**Unpowered lower-limb exoskeleton frame**

**Who and why**
- Buyers build a complete suit for one customer. They need a wearable leg frame now, for fit and gait trials before they add drives and sensors.
- They must be able to refit it and attach equipment to any leg segment with hand tools, without drilling.

**Wearer**
- Up to 100 kg, all on one foot (1,000 N).
- First wearer: hip to knee 410 mm. Other thigh lengths come with the order.
- Knee height 440 to 480 mm above the insole, matched within 15 mm.
- Flat canvas shoes, 250 mm long.
- The right thigh needs a padded rest along its outside, for a 100 N push.

**Motion, each leg**
- Hip: 40° forward, 20° back, 40° outward, 10° twist each way.
- Knee: straight to 80°. Ankle: 20° each way.
- End stops bear 25 N m in twist, 60 at the hip, 150 at the knee and 100 at the ankle.

**Size and mass**
- At most 12 kg.
- Passes a 900 mm doorway with the feet straight ahead.
- Under each shoe, an equipment space at least 50 mm high at every ankle angle. The shoe stands no more than 170 mm above the floor.

**Use**
- Walking on dry, level indoor floors; sweat. No running or jumping.
- Belt and straps open by hand. A helper can steady the frame from either side. Empty, it may lean on a wall.
- Worn pieces are replaced with hand tools.

**Volume, cost and maker**
- 10 frames a year.
- Works cost at most €2,500 each, with no tooling bought for this product alone.
- The maker is a small metalworking shop. It has no aluminium welder, and two people do all assembly.

---

## What loads the frame

The wearer supplies all the power, so no axis needs a motor. The structure is sized by two things: his weight on one foot, and his leg driving a joint into its stop.

The sums take 1,000 N on the ball of the foot, 130 mm ahead of the front foot axle. With axles 180 mm apart, each of the two front pivots carries 1,000 × 310 / 180 / 2 = 860 N. The rear pair is pulled upward with 1,000 × 130 / 180 = 720 N.

## A frame that can be refitted

| Structure | For | Against |
|---|---|---|
| Welded aluminium tube | Few screws | No welder; every change needs drilling |
| Bolted steel tube, 20 × 20 × 1.5 | Cheap, stiff | 0.87 kg/m; every change needs drilling |
| Slotted aluminium bar, 20 × 20 | Slides, clamps and takes equipment anywhere | Many screws; weak in torsion |

The frame needs 12.4 m of bar. The slotted section has 176 mm² of metal, or 0.48 kg/m, so the bars weigh 5.9 kg. Steel tube would weigh 10.8 kg and take an estimated 10.7 kg frame to about 15.6 kg, over the limit. Slotted bar also needs no tooling, which the cost aim demands.

## Three hip axes in a row

A ball joint is compact, but common rod ends tilt only about 15°, and the hip needs 40° outward. I use three plain pivots:

- **Twist:** each side bar turns on a steel sleeve, clamped by an M6 bolt between two 450 mm crossbars behind the wearer.
- **Splay:** two milled hinges, 115.5 mm apart, hang the hip arm under the side bar. Their lugs are round and no stop lies within a hip's reach, because a splay stop would load the open bars in torsion.
- **Pitch:** a collared 8 mm steel pin joins the arm to the thigh.

The twist stop's 25 N m bends the pin at its collar: 25,000 / 49.3 mm³ = 507 MPa, against a yield of 900.

The thigh is two bars side by side. That holds the pin in two bars and sets the knee bushes well apart. Brackets ahead of the thigh slide in the slots to suit the wearer. On the right, a post behind the bars widens the face under a neoprene wrap and makes the padded rest. A 120 mm handle at each hip gives the helper a hold.

## A knee that stays straight

A single lap joint would put the whole stop load on one side. Two 4 mm steel plates on the shank straddle the thigh instead. A hardened 8 mm dowel through the thigh runs in their curved slots at 30 mm radius. The slots end at 90° bent and 6.5° past straight, so a loaded strut rests on its stop and does not fold. That puts an estimated 220 MPa in a plate, too close to the 240 of 6061-T6. S355 steel yields at 355 and adds 0.5 kg.

Holes at 20 mm pitch in the plates set the shank length. The knee then stands 429, 449, 469 or 489 mm above the insole.

## A raised foot without a long ankle lever

The equipment space lifts the shoe. A rigid block under it, with one pivot at the shoe deck, is simplest. But that pivot lies 120 mm above the floor, so a 200 N push along the floor asks 24 N m of the calf.

I use two decks joined by risers as a parallelogram, with the shank running down as the fourth riser. The ground deck then turns about an axle 30 mm above the floor, and the same push asks 6 N m. The price is 32 bushes in the two feet.

The risers are 90 mm between axles. At 23° of lean the decks still leave 90 × cos 23° − 20 = 63 mm.

The 7 mm axles are solid. At a riser, 860 N × 13.1 mm / 33 mm³ = 342 MPa. On the longer ankle axle, a load midway between its two bushes, 23.1 mm out, gives 603 MPa. Both are below 900.

## What each stop has to take

| Axis | Torque | Mean lever | Force | Taken by |
|---|---|---|---|---|
| Twist | 25 N m | 10 mm | 2.5 kN | Rear knuckle's heel on the lower crossbar |
| Hip | 60 N m | 25 mm | 2.4 kN | Block under the arm |
| Knee | 150 N m | 30 mm | 5.0 kN | Dowel in two plates |
| Ankle | 100 N m | 63 mm | 1.6 kN | Plates hung from the outer shoe rail |

At the ankle, a small block like the hip's would see 4 kN. The hanging plate reaches down between the two axles to gain its lever.

## Pieces for ten frames a year

| Pieces | Material | Process and what it asks |
|---|---|---|
| All bars | 6063-T6 profile, anodised; the ground rails and the upper ankle axles' ties must be solid 6061-T6 | Sawn, drilled in jigs; straight cuts, shared hole patterns |
| Angles | 6061-T6 | Sawn from equal angle, drilled |
| Splay knuckles | 6061-T6 | Milled from a block |
| Knee, post and sole plates, shims, covers, hip and ankle stops | 6061-T6; the knee plates S355 steel, zinc-plated against sweat | Laser-cut flats; accurate holes drilled afterwards |
| Forefoot tabs | 5052-H32 | Laser-cut, three bends; black |
| Sleeves, axles, hip pins | 42CrMo4, nickel-plated against sweat | Turned; axles ground |
| Bushes | Phosphor bronze | Turned, reamed |
| Thrust washers; knee pads | Acetal; foam | Laser-cut |

Castings would merge many brackets, but their patterns would be tooling for this product alone.

M4 screws that pass through a bar are sunk 6 mm to its core, so no head bears on the thin slot lips. Each foot rail bends most at its front screw seat. There the lips are eased in 40 mm arcs, which leave no notch.

Shoes, hinged knee braces, thigh wrap, belt, straps, end caps and fasteners are bought. So are the knee's shoulder screw and dowel, because standard hardened parts cost less than turned ones. There are no cables or hoses.

## Putting it together and keeping it going

1. Slide the slot nuts into open bar ends and press in the bushes.
2. Assemble the splay hinges, screw them to side bars and arms, then stack these between the crossbars.
3. Build each thigh and push its pin into the arm.
4. Set the inner knee plate against the thigh, then add axle, outer plate and nuts.
5. Build the decks on a flat table, bond in the axles, fit the shoes and join the decks by their risers.
6. Join each foot to its shank with two nuts.
7. Fit braces, wrap, straps and belt, then set the frame to the wearer.

The bushes are the main wearing pieces. They run with dry graphite and can be drawn out with an inside puller. Knee and upper ankle bushes are reamed in line after pressing, so a hand reamer for each bore comes with the frame.

## Check against the brief

| Target | Verdict |
|---|---|
| 1,000 N on one foot | Missed for daily walking until the rails and upper ankle axles are sized as below. A single load on the ball is to be tested: axles are within yield, and rails are estimated at 103 MPa of 170. Rolled onto the ground rails' tips, 250 mm ahead, it gives 103 × 250 / 130 = 198 MPa, so they must be sized for that |
| Hip to knee 410 mm | Met: 410 mm between pivots |
| Knee height within 15 mm | Met, within 10 mm, or 11 mm once deeper shoe rails lift the insole by 20 mm |
| 250 mm shoe | Met: the rails are 380 mm long, and it slides along them for setting |
| Right thigh rest, 100 N | To be tested; its plate sees 79 MPa in bending, but a push at the post's upper end also twists it, which has to be worked out |
| Hip 40° / 20° / 40° | Met: 47° forward, 45° back, about 114° out |
| Twist 10° each way | Missed inward for most 100 kg wearers until the crossbars grow as below. Stops allow 15°; inward room to be tested on the wearer |
| Knee to 80°, ankle 20° | Met: 90° and 23° |
| Stop torques | Missed at the ankle. The stop's 1.6 kN also bends the upper ankle axle: midway between its bushes, 1,600 × 23.1 / 33 = 1,120 MPa, over its 900, so it must change as below. The long shank bar, at its bush hole, sees 100,000 / 604 = 166 MPa of 170, so it must be stronger too. The other stops are to be proof-loaded; the knee plate is estimated at 220 MPa of 355 |
| 12 kg | Missed once the feet are made stronger. The frame is estimated at 10.7 kg; the new rails, axles and ties add about 1.8 kg, which makes 12.5 kg before the shank bars are strengthened. Where to save this 0.5 kg and more has to be worked out with their sizes, and the frame weighed |
| 900 mm doorway | Met: 786 mm over the handle screws, 861 mm with the longer crossbars |
| Space under shoe 50 mm | Met over the decks' 65 mm width: 63 mm at full lean. The ankle stops hang beside it, the front one under the shoe's outer edge |
| Shoe at most 170 mm up | 150 mm now; 170 mm with the deeper shoe rails, which leaves nothing in hand, so to be measured |
| Equipment added without drilling | Met by the open slots, which the ground deck keeps in its ties |
| Opens by hand; helper's hold | Met: buckle, hook and loop, two handles |
| Worn pieces replaced with hand tools | Met; the knee and upper ankle bushes need reaming, and a hand reamer for each bore comes with the frame |
| €2,500 | Not costed: pieces and the two assemblers' hours must be added up before release. Stock profile, flat laser parts and standard hardware serve it |
| No special tooling | Met if the shop makes the simple drilling jigs itself |
| Dry indoor floors; sweat | Open. The ground rails have no tread and may slip: they need rubber soles, let into their depth to keep the 170 mm. The knee's unplated dowel and axle can rust, so a protective finish has to be chosen |

Weak spots, all open until release:

- The rails have little in hand for endless repeated load, and would take a set at an estimated 1,650 N on the ball of the foot, and the upper ankle axle at about 1,500 N. A hard stumble could bend them and throw the wearer. Its load has to be worked out, and stronger rails and stouter upper ankle axles sized for it and for daily walking, these and the long shank bars also for the ankle stop under full weight. The next stock depth, 40 mm, takes all the height the shoe has to give, so only the shoe rails can have it; the ground rails must be solid 6061-T6 bar, and so must the ties that hold these axles, as a slotted tie has only 1 mm of wall round its 7 mm bore.
- The twist axis lies 213 mm behind the hip axis. With both legs turned 10° inward, the room between the hip screws falls from 392 to 319 mm. Most 100 kg wearers are wider, so the crossbars must grow by about 75 mm; the frame is then 786 + 75 = 861 mm wide, and the feet stand further apart. The belt must grow with them, and how it hangs undone has to be worked out, so that the right thigh's upper inward bar doesn't catch it as the leg swings back.
- The upper ankle axle lies 46 mm below the insole, or 66 mm with the deeper shoe rails, well under the wearer's own ankle. The strut therefore shifts against the calf as he leans, and how far straps and brace must give has to be worked out.
- The risers have no centring springs. Under full weight they add 1,000 N × 0.09 m = 90 N m per radian for the calf to hold, or 31 N m at 20°. The buyer must be asked whether his wearer can hold that; if not, springs must be added.

The model below still has the old rails, upper ankle axles with their ties, long shank bars and crossbars, and no tread. Nobody may walk in the frame until the rails, axles, ties and long shank bars are changed and the tread is on, and they and the knee plates are proof-loaded; the longer crossbars must also be there before its release.

design.py (build123d, millimetres) builds the pieces and their assembly, and ends with product, the parts list, where each made piece names the folder of its shop programs. Its other words: bodies: what moves as one, the first standing still; joins: how the copies of a body hold; joints: a tree, each at 0 in the pose drawn; stops: copies that meet at the end of a range; loops: pins that close a linkage; order: each copy with the way it comes from, and how far; show: about six seconds of the product at work; stands: false if it is held, hung or bolted down; slings: cloth or cord fast to two bodies; bends: pressed aside as the other moves; carries: the load of its use; yearly: how many are made in a year; spec: the ratings, loads, sizes and flows of such a product; drives: what moves each axis. Part 1 of 2:

FILE: design.py
"""Unpowered lower-limb exoskeleton frame of 20 x 20 T-slot bar: three hip axes, a knee and a parallelogram ankle on each side.

Left is -x and right is +x, as seen from the front. In a link's own frame x points outward, y to the rear and z up.
"""
from collections import defaultdict
from itertools import accumulate
from math import asin, atan2, copysign, cos, degrees, hypot, pi, radians, sin, sqrt, tan

from build123d import *


X, Y, Z = Vector(1, 0, 0), Vector(0, 1, 0), Vector(0, 0, 1)
SIDES = {"left": -1, "right": 1}
AXES = ("twist", "splay", "hip", "knee", "ankle")
ON_BASE = (Align.CENTER, Align.CENTER, Align.MIN)
UNDER_BASE = (Align.CENTER, Align.CENTER, Align.MAX)
FAR = 200  # reach of a cut that goes right through

# T-slot profile, 20 series, slot 6, with a core hole for an M6 tap. M5 screws in slot nuts take 4 N m, less on cloth.
BAR, BAR_R, CORE_HOLE = 20, 1.5, 5
HALF = BAR / 2
SLOT, SLOT_DEPTH, LIP, CAVITY, CAVITY_SIDE, SLOT_FLOOR = 6.2, 5.5, 1.5, 12, 2.9, 6.8
CORE_THREAD = 16
M4, M5, M6 = 4, 5, 6
PITCH = {M4: 0.7, M5: 0.8, M6: 1}
M4_CLEAR, M5_CLEAR, M6_CLEAR = 4.5, 5.5, 6.6
M4_FIT, M5_FIT, M6_FIT = 4.2, 5.2, 6.1  # where a screw also works as a pin
SEAT_D, SEAT_DEPTH = 7.5, 6  # an M4 cap screw that goes through a bar is sunk to its core, clear of the lips, and takes 2.5 N m

# Pivots: the moving bar turns on steel in two pressed-in flanged bronze bushes, with dry graphite.
# At the knee and the ankle's upper axle the two sit in two bars, and are sized last: reamed H7 in line after pressing, with the bars tied.
# Each pivot has a locknut or, in a tapped hole, a screw with a locking patch.
PIVOT_HOLE, AXLE_HOLE, RUNNING_PLAY, SLEEVE_BORE, LEAD_IN, LEAD_TAPER = 8, 7, 0.05, M6_FIT, 0.3, 0.25
PIN_D, AXLE_D = PIVOT_HOLE - RUNNING_PLAY, AXLE_HOLE - RUNNING_PLAY
BUSH_HOLE, BUSH_D, BUSH_LONG = 10, 10.03, 8
BUSHES = {"Pivot bush": PIVOT_HOLE, "Axle bush": AXLE_HOLE}
THRUST_D, THRUST_BORE, THRUST_T, END_PLAY = 14, 8.3, 1.2, 0.6  # flanges and thrust washers
WASHER_T = 1.6
WASHERS = {  # outside, bore, thickness
    "Washer": (12, 6.4, WASHER_T),  # ISO 7089 M6
    "Large washer": (18, 6.4, WASHER_T),  # ISO 7093 M6, bridges a slot
    "Thick washer": (17, 6.4, 3),  # DIN 7349 M6
    "Wide washer": (15, 5.3, 2),  # DIN 7349 M5, holds cloth or ends an axle
    "Axle washer": (14, 7.4, WASHER_T),  # DIN 125 M7
}
SLEEVE_EXTRA = 2 * THRUST_T + END_PLAY
GAP = WASHER_T + SLEEVE_EXTRA / 2  # between two bars that share a pivot
TAIL = 12.5  # of a bar beyond its pivot

# Stops. The hip's is pinned by its screws; the ankle's is bolted through the rail
STOP_RATINGS = {"twist": 25, "hip": 60, "knee": 150, "ankle": 100}  # N m that the wearer may put on each
STOP_T, STOP_R = 10, 2
STOP_AT, STOP_WIDE, STOP_SCREWS = 21, 28, (12, 24)
HIP_FORWARD, HIP_BACK = 47, 45  # the arm stops 8 mm short of the upper thigh bracket
HIP_FORWARD_TURNED = 60  # with the block turned end for end, and that bracket set 200 mm below the hip
ANKLE_ROCK, ANKLE_STOP_REACH = 23, 77  # the facet ends this far down the shank from the upper axle
ANKLE_STOP_AT, ANKLE_STOP_HEAD, ANKLE_STOP_ROOT, ANKLE_STOP_TIP, ANKLE_STOP_BOLTS = 28, 18, 36, 8, (38, 78)

# Hip frame
CROSSBAR, SIDE_BAR, ARM, ARM_FRONT = 450, 185, 385, 199
HIP_HALF = CROSSBAR / 2 - TAIL
TWIST_Y = 213  # from the hip pitch axis back to the twist axis
SIDE_TAIL, BELT_THREAD = 18, 12
SIDE_BAR_END = TWIST_Y + SIDE_TAIL
KNUCKLE_AXIS, KNUCKLE_LONG, LUG = 15, 24, BUSH_LONG
TAPPED_FOOT, REAMED_FOOT, KNUCKLE_SCREWS = 9, 7, (11.5, 19.5)
KEY_WIDE, KEY_HIGH = 6, 1.4
SPLAY_Z = HALF + KNUCKLE_AXIS
SIDE_Z = 2 * SPLAY_Z
CROSSBAR_Z = (SIDE_Z + BAR + GAP, SIDE_Z - BAR - GAP)
TWIST, TWIST_STOP = 15, 11.5  # swing each way; from the twist axis to the rear knuckle's heel
KNUCKLE_Y = (TWIST_Y - TWIST_STOP - KNUCKLE_LONG, 62)
HANGING_HOLE = 8  # from the side bar's front end
SPARE_HOLES = (130, 238)  # from the crossbar's left end
CAP, CAP_LONG, CAP_END, CAP_R = 25, 22, 3, 2

# Thigh
HANDLE, FORWARD_BAR, INWARD_BAR = 120, 120, 110
THIGH, THIGH_SCREW = 410, 365  # below the hip: the knee of a wearer 1.6 m tall, and the screw that ties the two bars
BRACKET_SETTING = {"left": ((123, 70), (282, 85)), "right": ((108, 55), (243, 70))}  # set to the wearer: below and ahead of the hip
KEY_HOLES = (55, 70, 85, 100)  # ahead of the hip, where a hex key reaches the inward bar's core screw
COLLAR_D, COLLAR_T, SPIGOT, PIN_THREAD, PIN_DRILLED, ROOT_R = 18, 3, 39, 11, 14, 0.4  # the hip pin
HIP_GAP = COLLAR_T + SLEEVE_EXTRA / 2  # between arm and thigh, so the arm passes the flush angle with 1.5 to spare
CONNECTOR_LEG, CONNECTOR_SCREW, SET_SCREW_LONG = 25, 17, 5
POST, POST_LEAN, POST_FOOT = 315, 10, (37, -390)
POST_PLATE_THIGH, POST_PLATE_POST = (-265, -305), (90, 130)  # screw places along each bar
ANGLE_WIDE, ANGLE_T = 16, 3
SHORT_LEG, LONG_LEG = 20, 35
ANGLES = {  # leg, holes in the lying leg, holes in the standing leg
    "Short angle": (SHORT_LEG, (14,), (HALF,)),
    "Long angle": (LONG_LEG, (14, 27), (14, 27)),
}
ANGLES["Flush angle"] = ANGLES["Short angle"]  # its standing leg is countersunk, for the hip arm to pass

# Knee
PLATE_T, KNEE_PLATE_T, SHIM_T, COVER_T, PAD_T = 3, 4, SLEEVE_EXTRA / 2, 1.5, 6
KNEE_DISC, KNEE_STEM, PLATE_HOLE, KNEE_BOLT, KNEE_SCREW = 24, 28, 6.3, 32, 140
SHANK_SETTINGS = (0, 20, 40, 60)  # the shank is drawn out of the knee plates by so much, for a knee 430 to 490 above the insole
KNEE_PIN_D, KNEE_PIN_HOLE, KNEE_PIN_LONG, KNEE_PIN_R, KNEE_SLOT, KNEE_RIM = 8, 7.98, 50, 30, 8.6, 10
KNEE_BACKING, KNEE_BLEND = 25, 10  # the rim runs on so many degrees past each stop; the radius of the plate's inside corners
SHOULDER_LONG, SHOULDER_THREAD, SHOULDER_HEAD = 55, 11, (13, 5.5, 4)  # ISO 7379, 8 mm
# The straight stop lies past centre, as in an orthosis's offset knee: the wearer's straight leg stands on the line from hip to ankle, ahead of the pivot
KNEE_LOCK, KNEE_BEND = 6.5, 90

# Shank and foot
SHANK, RISER, STATION = 565, 90, 180
ANKLE = SHANK - RISER
SHANK_TOP, SHANK_SCREW = 20, 445  # below the knee: the bars' upper end, and the screw that ties them
CALF_BAR, CALF_TOP, CALF_SCREWS = 280, 145, (30, 250)
RAIL_PITCH, GROUND_RAIL, GROUND_TOE, SHOE_RAIL = 45, 460, 250, 380
TIE = RAIL_PITCH + BAR
DECK_X = TIE / 2 + GAP + HALF  # from the foot's middle to a riser's
DECK_TOP = BAR + HALF
AXLE_OUT = WASHER_T + BAR + SLEEVE_EXTRA  # beyond the tie, for one bar
AXLES = {"Riser axle": TIE + 2 * AXLE_OUT, "Ankle axle": TIE + 2 * AXLE_OUT + BAR}  # between the shoulders
AXLE_STUD, RELIEF_D, RELIEF_WIDE, STUD_CHAMFER = 10, 3.8, 1.6, 0.6

# Shoe, from the shoe rails' top. Rows: height, heel, toe, half widths at heel and forefoot
SHOE_SETTING = {"left": 16, "right": -4}  # slid along the rails to bring the wearer's ankle near the pivot
SOLE_T, SOLE_R, SOLE_ROW = 16, 3, (0, 48, -200, 33.5, 47)
UPPER_ROWS = [(SOLE_T, 47, -195, 33, 44.5), (30, 50, -192, 33.5, 45), (40, 50, -172, 33.5, 40.5), (50, 48, -112, 33.5, 33), (61, 45, -72, 33.5, 32), (76, 42, -48, 33.5, 31)]
COLLAR = [(60, 61), (30, 57), (-10, 50), (-34, 52), (-56, 62), (-72, 67)]
CANVAS, LINING, BINDING, TOE_IN = 1.5, 2.2, 6, 2
THROAT, THROAT_WIDE, THROAT_TIP, GUSSET = -44, 20, -108, -66
BUMPER_Y, BUMPER_HIGH, BUMPER_T = -160, 9, 1
SOLE_PLATE_WIDE, SOLE_PLATE_FRONT, SOLE_PLATE_HEEL, SOLE_PLATE_T, SOLE_SCREWS, RECESS_PLAY = 57, -38, 38, 4, (14, -28), 0.3  # the screws straddle the front tie's
INSOLE_T, INSOLE_INSET = 4, 3
UNDER_INSOLE = SOLE_T - INSOLE_T
TAB_Y, TAB_WIDE, TAB_T, TAB_BEND_R, TAB_CORNER = -125, 38, 1.5, 1.5, 6
TAB_FOOT, TAB_X, TAB_KNEE, TAB_LEAN, TAB_FLAP = 19, 47.5, 33, 52, 27
RIVET_D, RIVET_HOLE, RIVET_HEAD, RIVET_PITCH, RIVET_UP = 4, 4.2, (8, 1.8), 20, 17
RIVET_GRIP, RIVET_BACK, DIMPLE_R = 4, (10, 0.6), 7  # tab, canvas and lining as squeezed; the flat head inside the shoe

# Knee braces, from their own hinges. Rows: height, inner side, outer side, front, back
BRACE_ROWS = {
    "left": [(-114, -20, 34, -36, 43), (-80, -23, 39, -43, 44), (-45, -27, 43, -50, 44), (0, -31, 43, -58, 45), (45, -33, 47, -64, 46), (95, -33, 54, -72, 46), (155, -33, 48, -80, 44)],
    "right": [(-135, -20, 34, -40, 46), (-90, -22, 38, -50, 46), (-45, -25, 42, -59, 45), (0, -28, 42, -69, 45), (45, -29, 46, -79, 46), (95, -35, 54, -88, 49), (155, -34, 45, -102, 50)],
}
BRACE_TOP = {"left": (134, 15), "right": (125, -7)}  # height and slope of the upper edge
BRACE_T, HEM_T, CLOSER_T, CLOSER_TAB_T, RING_T = 2, 0.8, 1.2, 2.8, 3
BRACE_HEM, BRACE_STRAPS, BRACE_STRAP_WIDE = 7, (-102, 46), 56
KNEECAP_X, KNEECAP_HOLE, KNEECAP_RING = 2, 14, 28
BRACE_WINDOW, BRACE_WINDOW_AT = (90, 112), (34, -35, 12)
BRACE_DOWN, BRACE_BACK = 90, 10
BRACE_TABS = {"left": ((54, 53, 20), (-214, 34, 16)), "right": ((54, 52, 26), (-235, 34, 16))}  # screw above the knee axis, reach outward, root
BRACE_TAB, BRACE_TAB_ROOT = 18, 8
HINGE_PAD, HINGE_PAD_AT, HINGE_PAD_T = (18, 50), (-33, 9, -4), 6
HINGE_STUD, HINGE_STUDS = 6, [(-32, -14, 30), (-28, -14, -45)]
FRONT_STUD = {"left": (29, -61, 41), "right": (29, -74, 41)}

# Thigh wrap, from the hip axis. Rows: height, front, thickness
WRAP_FIRST_TURN = [(-342, -10, 3), (-300, -10, 6)]  # shows below the hem of the outer turn
WRAP_ROWS = [(-312, -10, 12), (-262, -10, 10), (-215, -12, 9), (-175, -21, 13), (-140, -18, 11), (-100, -14, 6)]
WRAP_FOLD = [(0, -190), (-24, -194), (-60, -229), (-60, -258), (-30, -281), (0, -281)]  # where it lies over the lower bracket
WRAP_EDGE_FRONT = [(-40, -154), (-12, -148), (18, -114), (60, -108)]
WRAP_EDGE_SIDE = [(-70, -141), (-5, -138), (30, -107), (70, -107), (130, -190)]

# Webbing. Rows: a point on the middle line, and the way across the width
WEB_T, BELT_WIDE, STRAP_WIDE, DRAPE_STEP = 1.5, 30, 25, 7
BELT_START, BELT_BACK, BELT_RISE, BELT_CORNER_Z, BELT_SCREWS = 0.5, 130, 5, 43, (15, 100)
BELT_TAILS = {
    "left": [((22, 212, 45), (-0.2, 0.1, 1)), ((23, 180, 48), (-0.7, 0, 0.7)), ((20, 120, 40), (-0.5, 0, 0.9)), ((20, 55, 31), (-0.5, 0, 0.9)),
             ((6, 10, 24), (-0.9, 0.3, 0.3)), ((-18, -22, 15), (-0.8, 0.6, 0)), ((-29, -42, -30), (-0.8, 0.5, -0.2)), ((-39, -72, -98), (-0.8, 0.5, -0.3))],
    "right": [((21, 212, 46), (0, 0.3, 1)), ((19, 191, 57), (-0.3, 0.8, 0.5)), ((2, 178, 65), (-0.3, 0.9, 0)), ((-18, 166, 57), (-0.3, 0.9, -0.3)),
              ((-22, 144, 28), (-0.4, 0.8, -0.5)), ((-25, 106, -14), (-0.2, 0.8, -0.6)), ((-29, 58, -72), (0.3, 0.7, -0.6)), ((-36, -8, -168), (0.5, 0.7, -0.5))],
}
BUCKLE_WIDE, BUCKLE_T, BUCKLE_LONG, BUCKLE_BAR = 36, 10, 42, 14
# Each tail turns round the ladder bar of its buckle half and lies back on itself under a keeper. Let out, the belt closes at up to 1200 between the side bars
BELT_SPARE = {"left": (130, 1), "right": (280, -1)}  # length, and the face on which it lies
LADDER_AT, LADDER_SLOT, BELT_LAYER, KEEPER = 10, 3, 2.1, (33, 6, 8)
STRAP_LENGTHS = {"Thigh strap": 750, "Calf strap": 560, "Left ankle strap": 400, "Right ankle strap": 400}  # round leg and strut, with the overlap
# Leg straps: the link, the screw's place on the bar, the way that face looks, and the rows of the two ends
STRAPS = {
    "Thigh strap": ("left thigh", Vector(BAR + HALF, 0, -224), X,
                    [((23, -18, -224), (0, 0, 1)), ((10, -20, -226), (-0.2, 0, 1)), ((-2, -22, -232), (-0.5, -0.1, 0.9)), ((-14, -21, -249), (-0.7, 0.3, 0.6)),
                     ((-18, -6, -276), (-0.4, 0.9, 0.3)), ((-16, 2, -302), (-0.1, 1, 0)), ((-17, -12, -328), (-0.3, 0.7, -0.6)), ((-19, -42, -346), (-0.5, 0.4, -0.7))],
                    [((31, 20, -229), (0, 0.4, 0.9)), ((32, 26, -254), (0, 1, 0.1)), ((25, 26, -288), (-0.7, 0.7, 0)), ((12, 42, -326), (-1, 0, 0))]),
    "Calf strap": ("left shank", Vector(BAR + HALF, 0, -238), X,
                   [((37, -16, -239), (0.2, 0, 1)), ((44, -2, -247), (0.2, 0.4, 0.9)), ((46, 10, -262), (0.2, 0.8, 0.5))],
                   [((26, 28, -238), (0, 0, 1)), ((22, 47, -238), (0, 0, 1))]),
    "Left ankle strap": ("left shank", Vector(BAR + HALF, 0, -312), X,
                         [((27, -19, -316), (0, -0.4, 0.9)), ((15, -26, -340), (0, -0.9, 0.3)), ((13, -27, -375), (-0.4, -0.9, 0)), ((18, -27, -410), (-0.9, -0.3, 0)),
                          ((24, -24, -450), (-1, 0, -0.1)), ((32, -24, -508), (-1, 0, -0.1)), ((34, -34, -523), (-1, 0, -0.1)), ((37, -46, -511), (-1, 0, -0.2))],
                         [((31, 20, -318), (0, 0.4, 0.9)), ((33, 25, -346), (0.2, 1, 0.1)), ((44, 12, -384), (0.8, 0.6, 0)), ((54, 6, -418), (0.4, 0.9, 0)), ((52, 5, -442), (0.2, 1, 0))]),
    "Right ankle strap": ("right shank", Vector(0, -HALF, -414), -Y,
                          [((-13, -10, -414), (0, 0, 1))],
                          [((22, -19, -424), (0.3, -0.4, 0.9)), ((33, -31, -454), (0.6, -0.7, 0.3)), ((46, -26, -476), (0.7, -0.7, 0)), ((52, -10, -456), (0.8, -0.5, 0)), ((45, -4, -425), (0.9, 0.1, 0)),
                           ((45, -14, -390), (0.8, -0.4, 0)), ((46, -23, -364), (0.7, -0.7, 0)), ((36, -36, -360), (0.7, -0.7, 0)), ((31, -43, -378), (0.7, -0.7, 0))]),
}

FRAME_TIP = 31
POSE = {"left": dict(twist=12, splay=-2, hip=42), "right": dict(twist=10.5, splay=-3, hip=43.5)}


# ---------------------------------------------------------------- bars

def profile():
    """The section of the T-slot bar."""
    flank = [(HALF, SLOT / 2), (HALF - LIP, SLOT / 2), (HALF - LIP, CAVITY / 2), (HALF - CAVITY_SIDE, CAVITY / 2), (HALF - SLOT_DEPTH, SLOT_FLOOR / 2)]
    with BuildSketch() as section:
        RectangleRounded(BAR, BAR, BAR_R)
        with PolarLocations(0, 4):
            Polygon(*flank, *[(x, -y) for x, y in reversed(flank)], align=None, mode=Mode.SUBTRACT)
        Circle(CORE_HOLE / 2, mode=Mode.SUBTRACT)
    return section.sketch


SHANK_HOLES = [(KNEE_BOLT - SHANK_TOP, M6_FIT), (ANKLE - SHANK_TOP, BUSH_HOLE)]
# Cut list: length, cross holes (from the first end, diameter), depth of the M6 thread in the first and the second end
CUTS = {
    "Crossbar": (CROSSBAR, [(TAIL, M6_CLEAR), *[(at, M5_CLEAR) for at in SPARE_HOLES], (CROSSBAR - TAIL, M6_CLEAR)], ()),
    "Side bar": (SIDE_BAR, [(SIDE_TAIL, BUSH_HOLE), (SIDE_BAR - HANGING_HOLE, M5_CLEAR)], (BELT_THREAD,)),
    "Hip arm": (ARM, [(ARM - ARM_FRONT, BUSH_HOLE)], ()),
    "Thigh bar": (THIGH + 2 * TAIL, [(TAIL, PIVOT_HOLE), *[(TAIL + STOP_AT + at, M5_FIT) for at in STOP_SCREWS],
                                     (TAIL + THIGH - KNEE_PIN_R, KNEE_PIN_HOLE), (TAIL + THIGH, BUSH_HOLE)], ()),
    "Handle": (HANDLE, [], ()),
    "Forward bar": (FORWARD_BAR, [(ahead - HALF, M5_CLEAR) for ahead in KEY_HOLES], ()),
    "Inward bar": (INWARD_BAR, [], (CORE_THREAD,)),
    "Post": (POST, [], ()),
    "Long shank bar": (SHANK - SHANK_TOP + TAIL, [*SHANK_HOLES, (SHANK - SHANK_TOP, BUSH_HOLE)], ()),
    "Short shank bar": (ANKLE - SHANK_TOP + TAIL, SHANK_HOLES, ()),
    "Calf bar": (CALF_BAR, [], ()),
    "Riser": (RISER + 2 * TAIL, [(TAIL, BUSH_HOLE), (TAIL + RISER, BUSH_HOLE)], ()),
    "Deck tie": (TIE, [], ()),
    "Inner shoe rail": (SHOE_RAIL, [], ()),
    "Outer shoe rail": (SHOE_RAIL, [(TAIL + STATION + way * at, M6_FIT) for way in (-1, 1) for at in ANKLE_STOP_BOLTS], ()),
    "Ground rail": (GROUND_RAIL, [], ()),
}
BORED = {"Deck tie": AXLE_HOLE, "Handle": M6_CLEAR}  # the core is opened right through
REAMED = (AXLE_HOLE, KNEE_PIN_HOLE, PIVOT_HOLE, BUSH_HOLE)
# Seats for sunk M4 screws: the face that takes the heads, and the places from the first end
SEATS = {
    "Side bar": (X, [SIDE_BAR_END - y - at for y in KNUCKLE_Y for at in KNUCKLE_SCREWS]),
    "Hip arm": (-Y, [ARM - ARM_FRONT - y + GAP + at for y in KNUCKLE_Y for at in KNUCKLE_SCREWS]),
    "Thigh bar": (X, [TAIL + THIGH_SCREW]),
    "Short shank bar": (X, [SHANK_SCREW - SHANK_TOP]),
    "Calf bar": (X, CALF_SCREWS),
    "Inner shoe rail": (Y, [TAIL, TAIL + STATION]),
    "Outer shoe rail": (Y, [TAIL, TAIL + STATION]),
    "Ground rail": (-Y, [GROUND_RAIL - GROUND_TOE - at for at in (STATION, 0)]),
}
# A rail bends most at its front seat, so the slot's lips are eased past that seat in long arcs, with no notch
EASED = {name: max(SEATS[name][1]) for name in ("Inner shoe rail", "Outer shoe rail", "Ground rail")}
EASE_LONG, EASE_WIDE = 40, 7.6


def eased_lip():
    """The edge of one lip, about the seat; the slot runs along x."""
    return Edge.make_three_point_arc((-EASE_LONG / 2, -SLOT / 2), (0, -EASE_WIDE / 2), (EASE_LONG / 2, -SLOT / 2))


def make_bar(name):
    """A bar of the cut list, along z from 0, with its cross holes along x. Reamed holes have a lead-in at both mouths."""
    length, holes, tapped = CUTS[name]
    section = profile()
    mouths = [(Plane(X * way * HALF + Z * at, z_dir=X * way), d) for at, d in holes for way in (-1, 1)]
    with BuildPart() as bar:
        extrude(section, length)
        for at, d in holes:
            with Locations((0, 0, at)):
                Cylinder(d / 2, BAR, rotation=(0, 90, 0), mode=Mode.SUBTRACT)
        for end, deep in zip((0, length), tapped):
            with Locations((0, 0, end)):
                Hole(M6 / 2, deep)
        if name in BORED:
            Hole(BORED[name] / 2)
            mouths += [(plane, BORED[name]) for plane in (-Plane.XY, Plane.XY.offset(length))]
        for plane, d in mouths:
            if d in REAMED:
                with Locations(plane):
                    Cone(d / 2 - LEAD_IN, d / 2 + LEAD_IN, 2 * LEAD_IN, align=UNDER_BASE, mode=Mode.SUBTRACT)
        if name in SEATS:
            face, seats = SEATS[name]
            with Locations(*[Plane(face * HALF + Z * at, z_dir=face) for at in seats]):
                CounterBoreHole(M4_FIT / 2, SEAT_D / 2, SEAT_DEPTH, BAR)
            if name in EASED:
                with BuildSketch(Plane(face * HALF + Z * EASED[name], x_dir=Z, z_dir=face)):
                    with BuildLine():
                        add(eased_lip())
                        mirror(about=Plane.XZ)
                        for end in (-EASE_LONG / 2, EASE_LONG / 2):
                            Line((end, -SLOT / 2), (end, SLOT / 2))
                    make_face()
                extrude(amount=-CAVITY_SIDE, mode=Mode.SUBTRACT)
    return bar.part


# ---------------------------------------------------------------- fittings

def make_angle(name):
    """A corner bracket cut from equal angle; its corner lies along y."""
    leg, lying, standing = ANGLES[name]
    with BuildPart() as angle:
        with BuildSketch(Plane.XZ):
            Polygon((0, 0), (leg, 0), (leg, ANGLE_T), (ANGLE_T, ANGLE_T), (ANGLE_T, leg), (0, leg), align=None)
        extrude(amount=ANGLE_WIDE / 2, both=True)
        with Locations(*[(at, 0, ANGLE_T) for at in lying], *[Location((ANGLE_T, 0, at), (0, 90, 0)) for at in standing]):
            Hole(M5_CLEAR / 2, ANGLE_T)
        if name == "Flush angle":
            with Locations(Plane((ANGLE_T, 0, standing[0]), z_dir=X)):
                CounterSinkHole(M5_CLEAR / 2, HEADS["ISO10642", M5][0] / 2, ANGLE_T, counter_sink_angle=90)
    return angle.part


def facet(distance, swing, side=HALF):
    """For a stop's end at that distance from a pivot: where the facet starts beside its middle line, and how far it falls back at its side."""
    land = (distance * cos(radians(swing)) - HALF) / sin(radians(swing))
    return land, (side - land) * tan(radians(swing))


def make_knuckle(foot, eye, heel_swing=0):
    """Half of a splay hinge, keyed in the bar's slot over its whole length. The lug is round, so the hinge swings further
    than a hip can and the leg never twists the bars. Facets on the heel stop the twist."""
    with BuildPart() as knuckle:
        with BuildSketch(Plane.YZ):
            Rectangle(BAR, KNUCKLE_AXIS, align=(Align.CENTER, Align.MIN))
            with Locations((0, KNUCKLE_AXIS)):
                Circle(HALF)
        extrude(amount=LUG)
        Box(KNUCKLE_LONG, BAR, foot, align=(Align.MIN, Align.CENTER, Align.MIN))
        if heel_swing:
            land, back = facet(TWIST_STOP, heel_swing)
            with BuildSketch():
                Polygon((KNUCKLE_LONG, land), (KNUCKLE_LONG, HALF), (KNUCKLE_LONG - back, HALF), align=None)
                mirror(about=Plane.XZ)
            extrude(amount=foot, dir=Z, mode=Mode.SUBTRACT)
        Box(KNUCKLE_LONG, KEY_WIDE, KEY_HIGH, align=(Align.MIN, Align.CENTER, Align.MAX))
        with Locations(*[(at, 0) for at in KNUCKLE_SCREWS]):
            Hole(M4 / 2)
        with Locations(Plane((0, 0, KNUCKLE_AXIS), z_dir=-X)):
            CounterSinkHole(eye / 2, eye / 2 + LEAD_IN, LUG, counter_sink_angle=90)
    return knuckle.part


def knee_track(beyond=0):
    """The middle line of the slot in which the thigh's dowel runs. The knee axis is z, the shank runs along y and x points to the rear."""
    play = degrees((KNEE_SLOT - KNEE_PIN_D) / 2 / KNEE_PIN_R)
    return Edge.make_circle(KNEE_PIN_R, start_angle=play - beyond - KNEE_LOCK - 90, end_angle=KNEE_BEND + beyond - play - 90)


def knee_head():
    """The outline that knee plate, cover and pad share. It hides the slot and the gap between thigh and shank."""
    with BuildSketch() as head:
        SlotArc(knee_track(KNEE_BACKING), 2 * KNEE_RIM)
        Circle(KNEE_DISC)
        offset(amount=KNEE_BLEND)
        offset(amount=-KNEE_BLEND)
    return head.sketch


def make_knee_plate():
    """The slot's ends stop the thigh's dowel. The row of holes sets the shank's length."""
    head, last_hole = knee_head(), KNEE_BOLT + SHANK_SETTINGS[-1]
    flank = [(KNEE_STEM / 2, 0), (KNEE_STEM / 2, last_hole), (HALF, KNEE_SCREW)]
    with BuildPart() as plate:
        with BuildSketch() as blank:
            add(head)
            Polygon(*flank, *[(-x, y) for x, y in reversed(flank)], align=None)
            with Locations((0, KNEE_SCREW)):
                Circle(HALF)
            offset(amount=KNEE_BLEND)
            offset(amount=-KNEE_BLEND)
            with Locations((0, KNEE_SCREW)):
                Circle(M5_FIT / 2, mode=Mode.SUBTRACT)
            SlotArc(knee_track(), KNEE_SLOT, mode=Mode.SUBTRACT)
            Circle(PIVOT_HOLE / 2, mode=Mode.SUBTRACT)
            with Locations(*[(0, KNEE_BOLT + at) for at in SHANK_SETTINGS]):
                Circle(PLATE_HOLE / 2, mode=Mode.SUBTRACT)
        extrude(blank.sketch, KNEE_PLATE_T, dir=Z)
        chamfer(plate.edges().filter_by(GeomType.CIRCLE).filter_by(lambda edge: edge.is_closed and edge.radius > PLATE_HOLE / 2 + LEAD_IN), LEAD_IN)
    return plate.part


def knee_layer(hole, thick):
    head = knee_head()
    with BuildPart() as layer:
        extrude(head, thick, dir=Z)
        Hole(hole / 2)
    return layer.part


def make_knee_cover():
    """Shuts the plate's slot against skin and cloth, and keeps the dowel in."""
    return knee_layer(THRUST_BORE, COVER_T)


def make_knee_pad():
    """Lies toward the wearer's knee, and stands higher than the screw heads."""
    return knee_layer(SHOULDER_HEAD[0] + 2, PAD_T)


def make_knee_shim():
    """Lies under a knee plate, across the bar's whole face. The knee axis is z and the shank runs along x."""
    with BuildPart() as shim:
        with BuildSketch():
            SlotCenterPoint(((KNEE_BOLT + KNEE_SCREW) / 2, 0), (KNEE_SCREW, 0), BAR)
            with Locations((KNEE_BOLT, 0), *[(KNEE_SCREW - at, 0) for at in SHANK_SETTINGS]):
                Circle(M6_CLEAR / 2, mode=Mode.SUBTRACT)
        extrude(amount=SHIM_T)
    return shim.part


def make_hip_stop():
    """The end at x = 0 faces the pivot. At each end of its swing the arm lies flat on a facet. The other end gives the longer swing."""
    def end(forward):
        (land, back), (rear_land, rear_back) = (facet(STOP_AT, swing, STOP_WIDE / 2) for swing in (forward, HIP_BACK))
        return [(back, STOP_WIDE / 2), (0, land), (0, -rear_land), (rear_back, -STOP_WIDE / 2)]

    with BuildPart() as block:
        with BuildSketch():
            Polygon(*end(HIP_FORWARD), *[(sum(STOP_SCREWS) - x, -y) for x, y in end(HIP_FORWARD_TURNED)], align=None)
        extrude(amount=STOP_T)
        with Locations(*[(at, 0) for at in STOP_SCREWS]):
            Hole(M5_FIT / 2)
    return block.part


def make_ankle_stop():
    """Hangs from the shoe rail and meets the shank between its two axles, on a lever of 63, which spares the axles.
    The upper axle is z, x runs along the rail and y is up."""
    rock = radians(ANKLE_ROCK)
    tip = (ANKLE_STOP_REACH * sin(rock) + HALF * cos(rock), HALF * sin(rock) - ANKLE_STOP_REACH * cos(rock))
    heel = (ANKLE_STOP_AT, -facet(ANKLE_STOP_AT, ANKLE_ROCK)[0])
    far, under, top = ANKLE_STOP_BOLTS[1] + ANKLE_STOP_HEAD / 2, BAR - ANKLE_STOP_HEAD / 2, BAR + ANKLE_STOP_HEAD / 2
    with BuildPart() as stop:
        with BuildSketch() as outline:
            Polygon(heel, tip, (tip[0] + ANKLE_STOP_TIP, tip[1]), (ANKLE_STOP_AT + ANKLE_STOP_ROOT, 0), (far, under), (far, top), (ANKLE_STOP_AT, top), align=None)
            fillet(outline.vertices(), STOP_R)
        extrude(amount=STOP_T)
        with Locations(*[(at, BAR) for at in ANKLE_STOP_BOLTS]):
            Hole(M6_FIT / 2)
    return stop.part


def on_post(along):
    """(y, z) on the post's middle line, in the thigh's frame."""
    return POST_FOOT[0] + along * sin(radians(POST_LEAN)), POST_FOOT[1] + along * cos(radians(POST_LEAN))


def make_post_plate():
    """Ties the post to the thigh. Its origin is the lower screw in the thigh."""
    upper, lower = POST_PLATE_THIGH
    screws = [(0, upper - lower), (0, 0), *[(y, z - lower) for y, z in map(on_post, POST_PLATE_POST)]]
    with BuildPart() as plate:
        with BuildSketch():
            Polygon(*screws, align=None)
            offset(amount=HALF - 1)
            with Locations(*screws):
                Circle(M5_CLEAR / 2, mode=Mode.SUBTRACT)
        extrude(amount=PLATE_T)
    return plate.part


def journal(d, start, end):
    """(r, z) along a running or pressed diameter. The lead-ins are shallow, to leave wide end faces."""
    face, rim = d / 2 - LEAD_IN * LEAD_TAPER, d / 2
    return [(face, start), (rim, start + LEAD_IN), (rim, end - LEAD_IN), (face, end)]


SLEEVES = {"Knuckle sleeve": LUG + SLEEVE_EXTRA, "Short sleeve": BAR + SLEEVE_EXTRA}


def make_sleeve(name):
    """Clamped between steel washers by an M6 bolt."""
    with BuildPart() as sleeve:
        with BuildSketch(Plane.XZ):
            Polygon((SLEEVE_BORE / 2, 0), *journal(PIN_D, 0, SLEEVES[name]), (SLEEVE_BORE / 2, SLEEVES[name]), align=None)
        revolve(axis=Axis.Z)
    return sleeve.part


def make_bush(name):
    """The flange stands on z = 0, and is the thrust face."""
    bore, length = BUSHES[name] / 2, THRUST_T + BUSH_LONG
    with BuildPart() as bush:
        with BuildSketch(Plane.XZ) as section:
            Polygon((bore, 0), (THRUST_D / 2, 0), (THRUST_D / 2, THRUST_T), (BUSH_D / 2, THRUST_T), *journal(BUSH_D, 0, length)[2:], (bore, length), align=None)
            chamfer(section.vertices().group_by(Axis.X)[0], LEAD_IN)
        revolve(axis=Axis.Z)
    return bush.part


def make_axle(name):
    """Solid, and bonded into its tie with retaining compound. The nuts take 2 N m against its shoulders and carry no bending."""
    half = AXLES[name] / 2
    end = [*journal(AXLE_D, -half, half)[2:], (RELIEF_D / 2, half), (RELIEF_D / 2, half + RELIEF_WIDE), (M5 / 2, half + RELIEF_WIDE),
           (M5 / 2, half + AXLE_STUD - STUD_CHAMFER), (M5 / 2 - STUD_CHAMFER, half + AXLE_STUD), (0, half + AXLE_STUD)]
    with BuildPart() as axle:
        with BuildSketch(Plane.XZ):
            Polygon(*[(r, -z) for r, z in reversed(end)], *end, align=None)
        revolve(axis=Axis.Z)
    return axle.part


PIN_ENDS, PIN_TAPS = (-SPIGOT, COLLAR_T + BAR + SLEEVE_EXTRA), (M6, M5)


def make_hip_pin():
    """Its spigot sits in reamed holes through both thigh bars, whose face is z = 0; the arm turns beyond the collar. Both ends are tapped."""
    low, high = PIN_ENDS
    with BuildPart() as pin:
        with BuildSketch(Plane.XZ):
            Polygon((0, low), *journal(PIN_D, low, high), (0, high), align=None)
            Rectangle(COLLAR_D / 2, COLLAR_T, align=Align.MIN)
        revolve(axis=Axis.Z)
        fillet(pin.edges().filter_by(GeomType.CIRCLE).filter_by_position(Axis.Z, -ROOT_R, COLLAR_T + ROOT_R).group_by(SortBy.RADIUS)[0], ROOT_R)
        for end, d in zip((-Plane.XY.offset(low), Plane.XY.offset(high)), PIN_TAPS):
            with Locations(end):
                CounterBoreHole((d - PITCH[d]) / 2, d / 2, PIN_THREAD, PIN_DRILLED)
    return pin.part


def make_washer(outside, bore, thick):
    with BuildPart() as washer:
        Cylinder(outside / 2, thick, align=ON_BASE)
        Hole(bore / 2)
    return washer.part


def make_thrust_washer():
    return make_washer(THRUST_D, THRUST_BORE, THRUST_T)


# ---------------------------------------------------------------- shoe and its fixings

SOLE_HOLES = [(way * RAIL_PITCH / 2, y) for way in (1, -1) for y in SOLE_SCREWS]
FLAP_WAY = Vector(-sin(radians(TAB_LEAN)), 0, cos(radians(TAB_LEAN)))
FLAP_OUT = Y.cross(FLAP_WAY)
RIVETS = [Vector(TAB_X, way * RIVET_PITCH / 2, TAB_KNEE) + FLAP_WAY * RIVET_UP + FLAP_OUT * TAB_T for way in (-1, 1)]


def heel_outline():
    with BuildSketch() as outline:
        with Locations((0, SOLE_PLATE_FRONT)):
            Rectangle(SOLE_PLATE_WIDE, SOLE_PLATE_HEEL - SOLE_PLATE_FRONT, align=(Align.CENTER, Align.MIN))
        fillet(outline.vertices().group_by(Axis.Y)[-1], SOLE_PLATE_WIDE / 2 - 1)
        fillet(outline.vertices().group_by(Axis.Y)[0], TAB_CORNER)
    return outline.sketch


def make_sole_plate():
    """Let into the heel under the insole, it clamps the rubber to the rails; countersunk for ISO 10642 M4, which take 0.7 N m."""
    outline = heel_outline()
    with BuildPart() as plate:
        extrude(outline, SOLE_PLATE_T)
        with Locations(*[(x, y, SOLE_PLATE_T) for x, y in SOLE_HOLES]):
            CounterSinkHole(M4_CLEAR / 2, HEADS["ISO10642", M4][0] / 2, counter_sink_angle=90)
    return plate.part


def tab_line():
    """The corners of the tab's middle line (x, z): up the rail, out under the sole, up its side, in over the canvas."""
    knee = Vector(TAB_X, 0, TAB_KNEE) + (X + FLAP_OUT) * (TAB_T / 2 / (1 + FLAP_OUT.X))
    tip = Vector(TAB_X, 0, TAB_KNEE) + FLAP_WAY * TAB_FLAP + FLAP_OUT * (TAB_T / 2)
    return [((TIE + TAB_T) / 2, -TAB_FOOT), ((TIE + TAB_T) / 2, -TAB_T / 2), (knee.X, -TAB_T / 2), (knee.X, knee.Z), (tip.X, tip.Z)]


def make_forefoot_tab():
    with BuildPart() as tab:
        with BuildLine(Plane.XZ) as middle:
            FilletPolyline(*tab_line(), radius=TAB_BEND_R + TAB_T / 2)
        with BuildSketch(Plane.XY.offset(-TAB_FOOT)):
            with Locations((tab_line()[0][0], 0)):
                Rectangle(TAB_T, TAB_WIDE)
        sweep(path=middle.line)
        across = tab.edges().filter_by(lambda edge: abs(edge.length - TAB_T) < 1e-4).group_by(Axis.Z)
        fillet(across[0] + across[-1], TAB_CORNER)
        with Locations(Plane((TIE / 2 + TAB_T, 0, -HALF), z_dir=X)):
            Hole(M5_CLEAR / 2, TAB_T)
        with Locations(*[Plane(at, z_dir=FLAP_OUT) for at in RIVETS]):
            Hole(RIVET_HOLE / 2, 2 * TAB_T)
    return tab.part


def last(row, inset=0.0):
    """The right shoe's outline at one height. The vamp slopes, so an inset counts more toward the toe."""
    z, heel, toe, back, fore = row
    heel, toe, back, fore = heel - inset, toe + inset * (2.6 if z > 35 else 1.3), back - inset, fore - inset
    waist, swing = heel - 36, TOE_IN * (toe / SOLE_ROW[2]) ** 3
    flank = [(0.64 * back, heel - 9, 0), (back, waist, 0), (back, waist + 0.26 * (toe - waist), 0), (fore, waist + 0.6 * (toe - waist), 0),
             (0.8 * fore, waist + 0.85 * (toe - waist), 0.5), (0.42 * fore, waist + 0.97 * (toe - waist), 0.9)]
    points = [(0, heel), *[(-half - swing * k, y) for half, y, k in flank], (-swing, toe), *[(half - swing * k, y) for half, y, k in reversed(flank)]]
    return Face(Wire([Edge.make_spline([Vector(x, y, z) for x, y in points], periodic=True, parameters=[0, 1, 2.2, 4, 6.4, 8.2, 9.3, 10, 10.7, 11.8, 13.6, 16, 17.8, 19, 20])]))


def insole_outline():
    return Pos(0, 0, -INSOLE_T) * last(UPPER_ROWS[0], INSOLE_INSET)


def make_sole(side):
    """The rubber cup with its toe bumper. The recess for the sole plate is cut to a template."""
    recess = Pos(0, 0, UNDER_INSOLE) * offset(heel_outline(), RECESS_PLAY)
    with BuildPart() as sole:
        extrude(Pos(0, 0, SOLE_R + BUMPER_T) * last(SOLE_ROW, -BUMPER_T), BUMPER_HIGH, dir=Z)
        split(bisect_by=Plane.XZ.offset(-BUMPER_Y))
        extrude(last(SOLE_ROW), SOLE_T, dir=Z)
        fillet(sole.edges().group_by(Axis.Z)[0], SOLE_R)
        extrude(insole_outline(), INSOLE_T, dir=Z, mode=Mode.SUBTRACT)
        extrude(recess, SOLE_PLATE_T, dir=-Z, mode=Mode.SUBTRACT)
        with Locations(*SOLE_HOLES):
            Hole(M4_CLEAR / 2)
        if side == "left":
            mirror(about=Plane.YZ, mode=Mode.REPLACE)
    return sole.part


def make_insole(side):
    """The shoe's own foam insole."""
    with BuildPart() as insole:
        extrude(insole_outline(), INSOLE_T, dir=Z)
        if side == "left":
            mirror(about=Plane.YZ, mode=Mode.REPLACE)
    return insole.part


def above_collar(rise):
    """All that lies above the collar's edge."""
    with BuildPart() as room:
        with BuildSketch(Plane.YZ):
            with BuildLine():
                edge = Spline(*[(y, z + rise) for y, z in COLLAR])
                Polyline(edge @ 1, edge @ 1 + Y * FAR, edge @ 0 + Y * FAR, edge @ 0)
            make_face()
        extrude(amount=FAR, both=True)
    return room.part


def shoe_body(inset):
    return Solid.make_loft([last(row, inset).outer_wire() for row in UPPER_ROWS])


SHOE_RIVETS = [Plane((way * at.X, TAB_Y + at.Y, at.Z), z_dir=(way * FLAP_OUT.X, 0, FLAP_OUT.Z)) for at in RIVETS for way in (-1, 1)]


def riveted_body(inset):
    """The shoe's body where the rivets have drawn the cloth up to the tabs and squeezed it."""
    deep = TAB_T + (RIVET_GRIP - TAB_T) * inset / (CANVAS + LINING)
    top = DIMPLE_R - inset * tan(pi / 8)
    return shoe_body(inset) + [Solid.make_cone(top + DIMPLE_R, top, DIMPLE_R, plane.offset(-deep - DIMPLE_R)) for plane in SHOE_RIVETS]


def shoe_layer(side, outside, inside, rise, tip):
    """A layer of the slip-on's upper, trimmed to the collar, slit at the throat and punched for the rivets."""
    collar = above_collar(rise)
    with BuildPart() as layer:
        add(outside)
        add(inside, mode=Mode.SUBTRACT)
        add(collar, mode=Mode.SUBTRACT)
        with BuildSketch(Plane.XY.offset(SOLE_T)):
            Polygon((0, tip), (THROAT_WIDE / 2 - rise / 3, THROAT), (rise / 3 - THROAT_WIDE / 2, THROAT), align=None)
        extrude(amount=FAR, mode=Mode.SUBTRACT)
        with Locations(*SHOE_RIVETS):
            Hole(RIVET_D / 2, RIVET_GRIP + HALF)
        with Locations(*[plane.offset(-RIVET_GRIP) for plane in SHOE_RIVETS]):
            Cylinder(RIVET_BACK[0] / 2, RIVET_GRIP, align=UNDER_BASE, mode=Mode.SUBTRACT)
        if side == "left":
            mirror(about=Plane.YZ, mode=Mode.REPLACE)
    return layer.part


def make_upper(side):
    return shoe_layer(side, riveted_body(0), riveted_body(CANVAS), 0, THROAT_TIP)


def make_lining(side):
    """The padded lining, turned over the canvas's edge as the collar's binding. It closes the throat as an elastic gusset."""
    binding = shoe_body(-0.6) & above_collar(0.1)
    return shoe_layer(side, riveted_body(CANVAS + 0.1) + binding, riveted_body(CANVAS + LINING), BINDING, GUSSET)


# ---------------------------------------------------------------- braces, wrap and webbing

def girth(row, grow):
    """The brace's outline at one height: a full oval."""
    z, inner, outer, front, back = row
    full = lambda t: copysign(abs(t) ** 0.7, t) if abs(t) > 1e-9 else 0
    points = [Vector((inner + outer) / 2 + ((outer - inner) / 2 + grow) * full(-sin(t)), (front + back) / 2 + ((back - front) / 2 + grow) * full(cos(t)), z) for t in (k * pi / 8 for k in range(16))]
    return Wire([Edge.make_spline(points, periodic=True, parameters=list(range(17)))])


def studs(side):
    """Where the brace's rivet heads sit, and the way they look."""
    return [*[(at, -X) for at in HINGE_STUDS], (FRONT_STUD[side], -Y)]


def make_knee_brace(side):
    """A wrap-round hinged knee brace, strapped round the strut: sleeve, hems, two straps with their tabs, kneecap ring and hinge pocket.
    Its outer hinge bar is drawn out of its pocket, as the frame's knee takes that place. On the right it closes over the thigh wrap when worn."""
    rows, (top, slope) = BRACE_ROWS[side], BRACE_TOP[side]
    skin = lambda grow: Solid.make_loft([girth(row, grow) for row in rows])
    layer = lambda plane, high: Solid.make_cylinder(FAR, high, plane)
    ahead = lambda radius: Solid.make_cylinder(radius, FAR, Plane((KNEECAP_X, 0, 0), z_dir=-Y))
    brim = Plane((0, 0, top), z_dir=Z.rotate(Axis.X, slope))
    with BuildPart() as brace:
        add(skin(0))
        add(skin(HEM_T) & layer(Plane.XY.offset(rows[0][0]), BRACE_HEM))
        add(skin(HEM_T) & layer(brim.offset(-BRACE_HEM), 2 * BRACE_HEM))
        for z in BRACE_STRAPS:
            add(skin(CLOSER_T) & layer(Plane.XY.offset(z), BRACE_STRAP_WIDE))
            with BuildSketch(Plane.XZ.offset(BAR)):
                with Locations((2 * BAR, z + BRACE_STRAP_WIDE / 2)):
                    RectangleRounded(3 * BAR, BRACE_STRAP_WIDE - BRACE_T, BAR)
            add(skin(CLOSER_TAB_T) & extrude(amount=FAR, mode=Mode.PRIVATE))
        add(skin(RING_T) & ahead(KNEECAP_RING))
        with BuildSketch(Plane(HINGE_PAD_AT, x_dir=Y, z_dir=X)):
            Ellipse(*HINGE_PAD)
        extrude(amount=BAR)
        with Locations(*[Plane(at, z_dir=out) for at, out in studs(side)]):
            Cylinder(HINGE_STUD / 2 + 1, HALF, align=UNDER_BASE)
            Cylinder(HINGE_STUD / 2 + 0.5, HALF, align=ON_BASE, mode=Mode.SUBTRACT)
        # The inner flap lies behind the kneecap opening
        add(skin(-BRACE_T) - (ahead(KNEECAP_HOLE + BRACE_T) - skin(-4 * BRACE_T)), mode=Mode.SUBTRACT)
        add(ahead(KNEECAP_HOLE) - skin(-3 * BRACE_T), mode=Mode.SUBTRACT)
        split(bisect_by=brim, keep=Keep.BOTTOM)
        # Two sewn-on webbing tabs lie on the back of the strut beyond the hems and take the screws
        for (z, reach, root), turn in zip(BRACE_TABS[side], (KNEE_LOCK, 0)):
            near, half, way = BAR - BRACE_TAB / 2, BRACE_TAB / 2, -copysign(1, z)
            outline = [(near, -half), (reach, -half), (reach, root), (reach - BRACE_TAB_ROOT, root), (reach - BRACE_TAB_ROOT, half), (near, half)]
            with BuildSketch(Plane(Pos(0, -BRACE_BACK, BRACE_DOWN) * Rot(turn, 0, 0) * Pos(0, HALF, z) * Plane.XZ.location)):
                Polygon(*[(x, way * up) for x, up in outline], align=None)
                with Locations((BAR, 0)):
                    Circle(M5_CLEAR / 2, mode=Mode.SUBTRACT)
            extrude(amount=WEB_T, dir=Y.rotate(Axis.X, turn))
        # The strut lies bare between the straps. The knee bolt's nut stands in this gap; with the brace up at the knee, the pivot's nut does too
        with BuildSketch(Plane(BRACE_WINDOW_AT, x_dir=Y, z_dir=X)):
            RectangleRounded(*BRACE_WINDOW, HALF)
        extrude(amount=FAR, mode=Mode.SUBTRACT)
        if side == "left":
            mirror(about=Plane.YZ, mode=Mode.REPLACE)
    return brace.part


def make_hinge_stud():
    """The head of a rivet of the brace's own hinge."""
    with BuildPart() as stud:
        Cylinder(HINGE_STUD / 2, 1.5, align=ON_BASE)
        fillet(stud.edges().sort_by(Axis.Z)[-1], 1.2)
    return stud.part


def make_hinge_pad():
    """The oval cover of the brace's own hinge."""
    with BuildPart() as pad:
        for z, less in ((0, 0.5), (0.6 * HINGE_PAD_T, 1.5), (HINGE_PAD_T, 6)):
            with BuildSketch(Plane.XY.offset(z)):
                Ellipse(HINGE_PAD[0] - less, HINGE_PAD[1] - less)
        loft()
    return pad.part


def wrapped(z, front, thick):
    """The outline that the wrap takes round the thigh bars and the post."""
    back = on_post((z - POST_FOOT[1]) / cos(radians(POST_LEAN)))[0] + HALF / cos(radians(POST_LEAN))
    with BuildSketch(Plane.XY.offset(z)) as outline:
        Polygon((-HALF, front), (BAR + HALF, front), (BAR + HALF, HALF + back / 4), (HALF, back), (-HALF, back), align=None)
        if thick:
            offset(amount=thick)
    return outline.sketch.face()


def make_thigh_wrap():
    turns = [[wrapped(*row) for row in rows] for rows in (WRAP_ROWS, WRAP_FIRST_TURN)]
    inside = [wrapped(row[0], -HALF, 0) for row in (WRAP_FIRST_TURN[0], WRAP_ROWS[-1])]
    plate = Plane((-HALF, 0, POST_PLATE_THIGH[1]), x_dir=Y, z_dir=X) * Face(make_post_plate().faces().sort_by(Axis.Z)[0].outer_wire())
    down = BRACKET_SETTING["right"][1][0]
    with BuildPart() as wrap:
        for outlines in turns:
            loft(outlines)
        with BuildSketch(Plane.YZ) as fold:
            Polygon(*WRAP_FOLD, align=None)
            fillet(fold.vertices(), HALF)
        extrude(amount=HALF + 3, both=True)
        loft(inside, mode=Mode.SUBTRACT)
        extrude(plate, 2 * PLATE_T, dir=-X, mode=Mode.SUBTRACT)
        # Room for the forward bar, its two angles and their screw heads
        with Locations((0, 0, -down)):
            Box(BAR, FORWARD_BAR, BAR, align=(Align.CENTER, Align.MAX, Align.CENTER), mode=Mode.SUBTRACT)
        for way, leg in ((1, LONG_LEG), (-1, SHORT_LEG)):
            with BuildSketch(Plane((0, -HALF, way * HALF - down), x_dir=-Y, z_dir=-X * way)):
                Polygon((0, 0), (leg, 0), (leg, ANGLE_T + M5), (ANGLE_T + M5, leg), (0, leg), align=None)
            extrude(amount=HALF - 1, both=True, mode=Mode.SUBTRACT)
        for plane, points in ((Plane.XZ, WRAP_EDGE_FRONT), (Plane.YZ, WRAP_EDGE_SIDE)):
            with BuildSketch(plane):
                with BuildLine():
                    FilletPolyline(*points, radius=BAR)
                    Polyline(points[-1], (points[-1][0], 0), (points[0][0], 0), points[0])
                make_face()
            extrude(amount=FAR, both=True, mode=Mode.SUBTRACT)
    return wrap.part


def drape(start, heading, rows, last_heading=None):
    """Planes along a run of webbing that leaves a flat length at start, with its width upright."""
    points, across = [start, *(Vector(row[0]) for row in rows)], [Z, *(Vector(row[1]).normalized() for row in rows)]
    run = [0, *accumulate((b - a).length for a, b in zip(points, points[1:]))]
    ends = [heading, last_heading or (points[-1] - points[-2]).normalized()]
    middle = Edge.make_spline(points, ends, parameters=run, scale=False).geom_adaptor()
    selvedge = Edge.make_spline([p + a for p, a in zip(points, across)], ends, parameters=run, scale=False).geom_adaptor()
    planes, count = [], round(run[-1] / DRAPE_STEP) + 2
    for s in (run[-1] * k / count for k in range(count + 1)):
        at, way = Vector(middle.Value(s)), Vector(middle.DN(s, 1)).normalized()
        wide = (Vector(selvedge.Value(s)) - at).normalized()
        planes.append(Plane(at, x_dir=wide, z_dir=way - wide * way.dot(wide)))
    return planes

def webbing(runs, wide):
    """A band along runs of planes, flat from each run to the next, and ruled between its four edges."""
    corners = [(wide / 2, WEB_T / 2), (-wide / 2, WEB_T / 2), (-wide / 2, -WEB_T / 2), (wide / 2, -WEB_T / 2)]
    lengths = [[Edge.make_line(a[-1].from_local_coords(corner), b[0].from_local_coords(corner)) for corner in corners] for a, b in zip(runs, runs[1:])]
    lengths += [[Edge.make_spline([plane.from_local_coords(corner) for plane in run], parameters=list(range(len(run)))) for corner in corners] for run in runs if run[1:]]
    sides = [Face.make_surface_from_curves(edges[k - 1], edges[k]) for edges in lengths for k in range(4)]
    return Solid(Shell([*sides, Face.make_rect(wide, WEB_T, runs[0][0]), Face.make_rect(wide, WEB_T, runs[-1][-1])]))


def twisted(side):
    """The side bar's frame in the hip frame's."""
    s = SIDES[side]
    return Pos(s * HIP_HALF, TWIST_Y) * Rot(0, 0, s * POSE[side]["twist"]) * Pos(0, -TWIST_Y)


def make_belt(side):
    """Half of the waist belt with its half of the buckle. It is screwed to the back of the lower crossbar and to the side bar's end, and hangs undone."""
    bar, hip = (Link("", frame, SIDES[side]) for frame in (Location(), twisted(side).inverse()))
    back, corner = Vector(0, TWIST_Y + HALF + WEB_T / 2, CROSSBAR_Z[1] + BELT_RISE), Vector(0, SIDE_BAR_END + WEB_T / 2, BELT_CORNER_Z)
    start = Plane(hip.point(back + X * BELT_START), x_dir=Z, z_dir=hip.way(X))
    rise = drape(hip.point(back + X * BELT_BACK), hip.way(X), [(bar.point(corner - X * HALF), Z)], bar.way(X))
    tail = drape(bar.point(corner + X * HALF), bar.way(X), [(bar.point(at), bar.way(across)) for at, across in BELT_TAILS[side]])
    buckle = make_buckle_plug() if side == "left" else make_buckle_socket()
    length, face = BELT_SPARE[side]
    spare = [Plane(plane.location * Pos(0, face * BELT_LAYER)) for plane in tail[-round(length / DRAPE_STEP) - 2:]]
    with BuildPart() as belt:
        add(webbing([[start], rise, tail], BELT_WIDE))
        add(tail[-2] * buckle)
        add(webbing([spare], BELT_WIDE))
        with Locations(spare[1].location * Pos(0, -face * BELT_LAYER / 2)):
            Box(*KEEPER)
        with Locations(tail[-2].offset(LADDER_AT)):
            Box(BELT_WIDE + 1, 2 * BUCKLE_T, LADDER_SLOT, mode=Mode.SUBTRACT)
        with Locations(*[Plane(hip.point(back + (x, 0, -BELT_RISE)), z_dir=hip.way(Y)) for x in BELT_SCREWS]):
            Hole(M5_CLEAR / 2, WEB_T)
        with Locations(Plane((0, corner.Y, SIDE_Z), z_dir=Y)):
            Hole(M6_CLEAR / 2, WEB_T)
    return belt.part


def make_strap(name):
    """A leg strap, screwed to the strut and undone."""
    link, at, out, *ends = STRAPS[name]
    middle, along = at + out * (WEB_T / 2), out.cross(Z)
    first, second = (drape(middle + along * way * HALF, along * way, rows) for way, rows in zip((1, -1), ends))
    spare = STRAP_LENGTHS[name] - BAR - sum((b.origin - a.origin).length for run in (first, second) for a, b in zip(run, run[1:]))
    with BuildPart() as strap:
        add(webbing([[-plane for plane in reversed(first)], second], STRAP_WIDE))
        if spare > STRAP_WIDE:
            roll = sqrt(spare * WEB_T / pi)
            with Locations(second[-1].location * Pos(0, 1.5 * WEB_T - roll)):
                Cylinder(roll, STRAP_WIDE + WEB_T, rotation=(0, 90, 0))
        with Locations(Plane(middle, z_dir=out)):
            Hole(M5_CLEAR / 2, WEB_T)
        if link.startswith("left"):
            mirror(about=Plane.YZ, mode=Mode.REPLACE)
    return strap.part


def make_buckle_socket():
    """The hollow half of a side-release buckle for 30 mm webbing, which ends at z = 0."""
    with BuildPart() as socket:
        with BuildSketch():
            RectangleRounded(BUCKLE_WIDE, BUCKLE_T, 3)
        extrude(amount=BUCKLE_LONG)
        with Locations((0, 0, BUCKLE_BAR)):
            Box(BUCKLE_WIDE - 4, BUCKLE_T - 4, BUCKLE_LONG, align=ON_BASE, mode=Mode.SUBTRACT)
        with Locations(*[Plane((way * (BUCKLE_WIDE / 2 + 2), 0, BUCKLE_BAR + HALF), z_dir=Y) for way in (-1, 1)]):
            Hole(8)
    return socket.part


def make_buckle_plug():
    """Its other half, with two barbed prongs and a guide."""
    edge = BUCKLE_WIDE / 2 - 2.5
    with BuildPart() as plug:
        with BuildSketch():
            RectangleRounded(BUCKLE_WIDE, BUCKLE_T, 3)
        extrude(amount=2 * BUCKLE_BAR)
        with BuildSketch(Plane((0, 0, 2 * BUCKLE_BAR), x_dir=X, z_dir=-Y)):
            Polygon((edge - 3, 0), (edge, 0), (edge, 12), (edge + 2.5, 13), (edge - 2, 27), (edge - 5, 27), align=None)
            mirror(about=Plane.YZ)
            Rectangle(6, 25, align=(Align.CENTER, Align.MIN))
        extrude(amount=BUCKLE_T / 2 - 2.3, both=True)
    return plug.part


# ---------------------------------------------------------------- standard parts

def make_end_cap():
    """A rubber cap for 20 mm square bar; the bar ends at z = 0."""
    with BuildPart() as cap:
        with Locations((0, 0, CAP_END)):
            Box(CAP, CAP, CAP_LONG, align=UNDER_BASE)
        fillet(cap.edges().filter_by(Axis.Z) + cap.edges().group_by(Axis.Z)[-1], CAP_R)
        with BuildSketch():
            RectangleRounded(BAR, BAR, BAR_R)
        extrude(amount=-CAP_LONG, mode=Mode.SUBTRACT)
    return cap.part


# Head diameter, head height and key
HEADS = {("ISO4762", M4): (7, 4, 3), ("ISO4762", M5): (8.5, 5, 4), ("ISO4762", M6): (10, 6, 5), ("ISO7380", M5): (9.5, 2.75, 3), ("ISO7380", M6): (10.5, 3.3, 4), ("ISO10642", M4): (8.96, 2.48, 2.5),
         ("ISO10642", M5): (11.2, 3.1, 3), ("connector bolt", M6): (13, 2.5, 4)}
SCREWS = {
    "Angle screw": ("ISO4762", M5, 8),
    "Plate screw": ("ISO7380", M5, 8),
    "Flush screw": ("ISO10642", M5, 8),
    "Tab screw": ("ISO7380", M5, 6),
    "Knee screw": ("ISO7380", M5, 10),
    "Knuckle screw": ("ISO4762", M4, 20),
    "Stop screw": ("ISO7380", M5, 25),
    "Stop bolt": ("ISO7380", M6, 40),
    "Tie screw": ("ISO4762", M4, 18),
    "Sole screw": ("ISO10642", M4, 16),
    "Core screw": ("ISO7380", M6, 12),
    "Splay bolt": ("ISO4762", M6, 25),
    "Hip screw": ("ISO7380", M5, 10),
    "Handle screw": ("ISO4762", M6, 130),
    "Knee bolt": ("ISO7380", M6, 60),
    "Hip bolt": ("connector bolt", M6, 80),  # class 8.8, the twist axis
}
PATCHED = ("Knuckle screw", "Tie screw", "Sole screw", "Splay bolt", "Hip screw", "Handle screw")  # bought with a locking patch, DIN 267-28
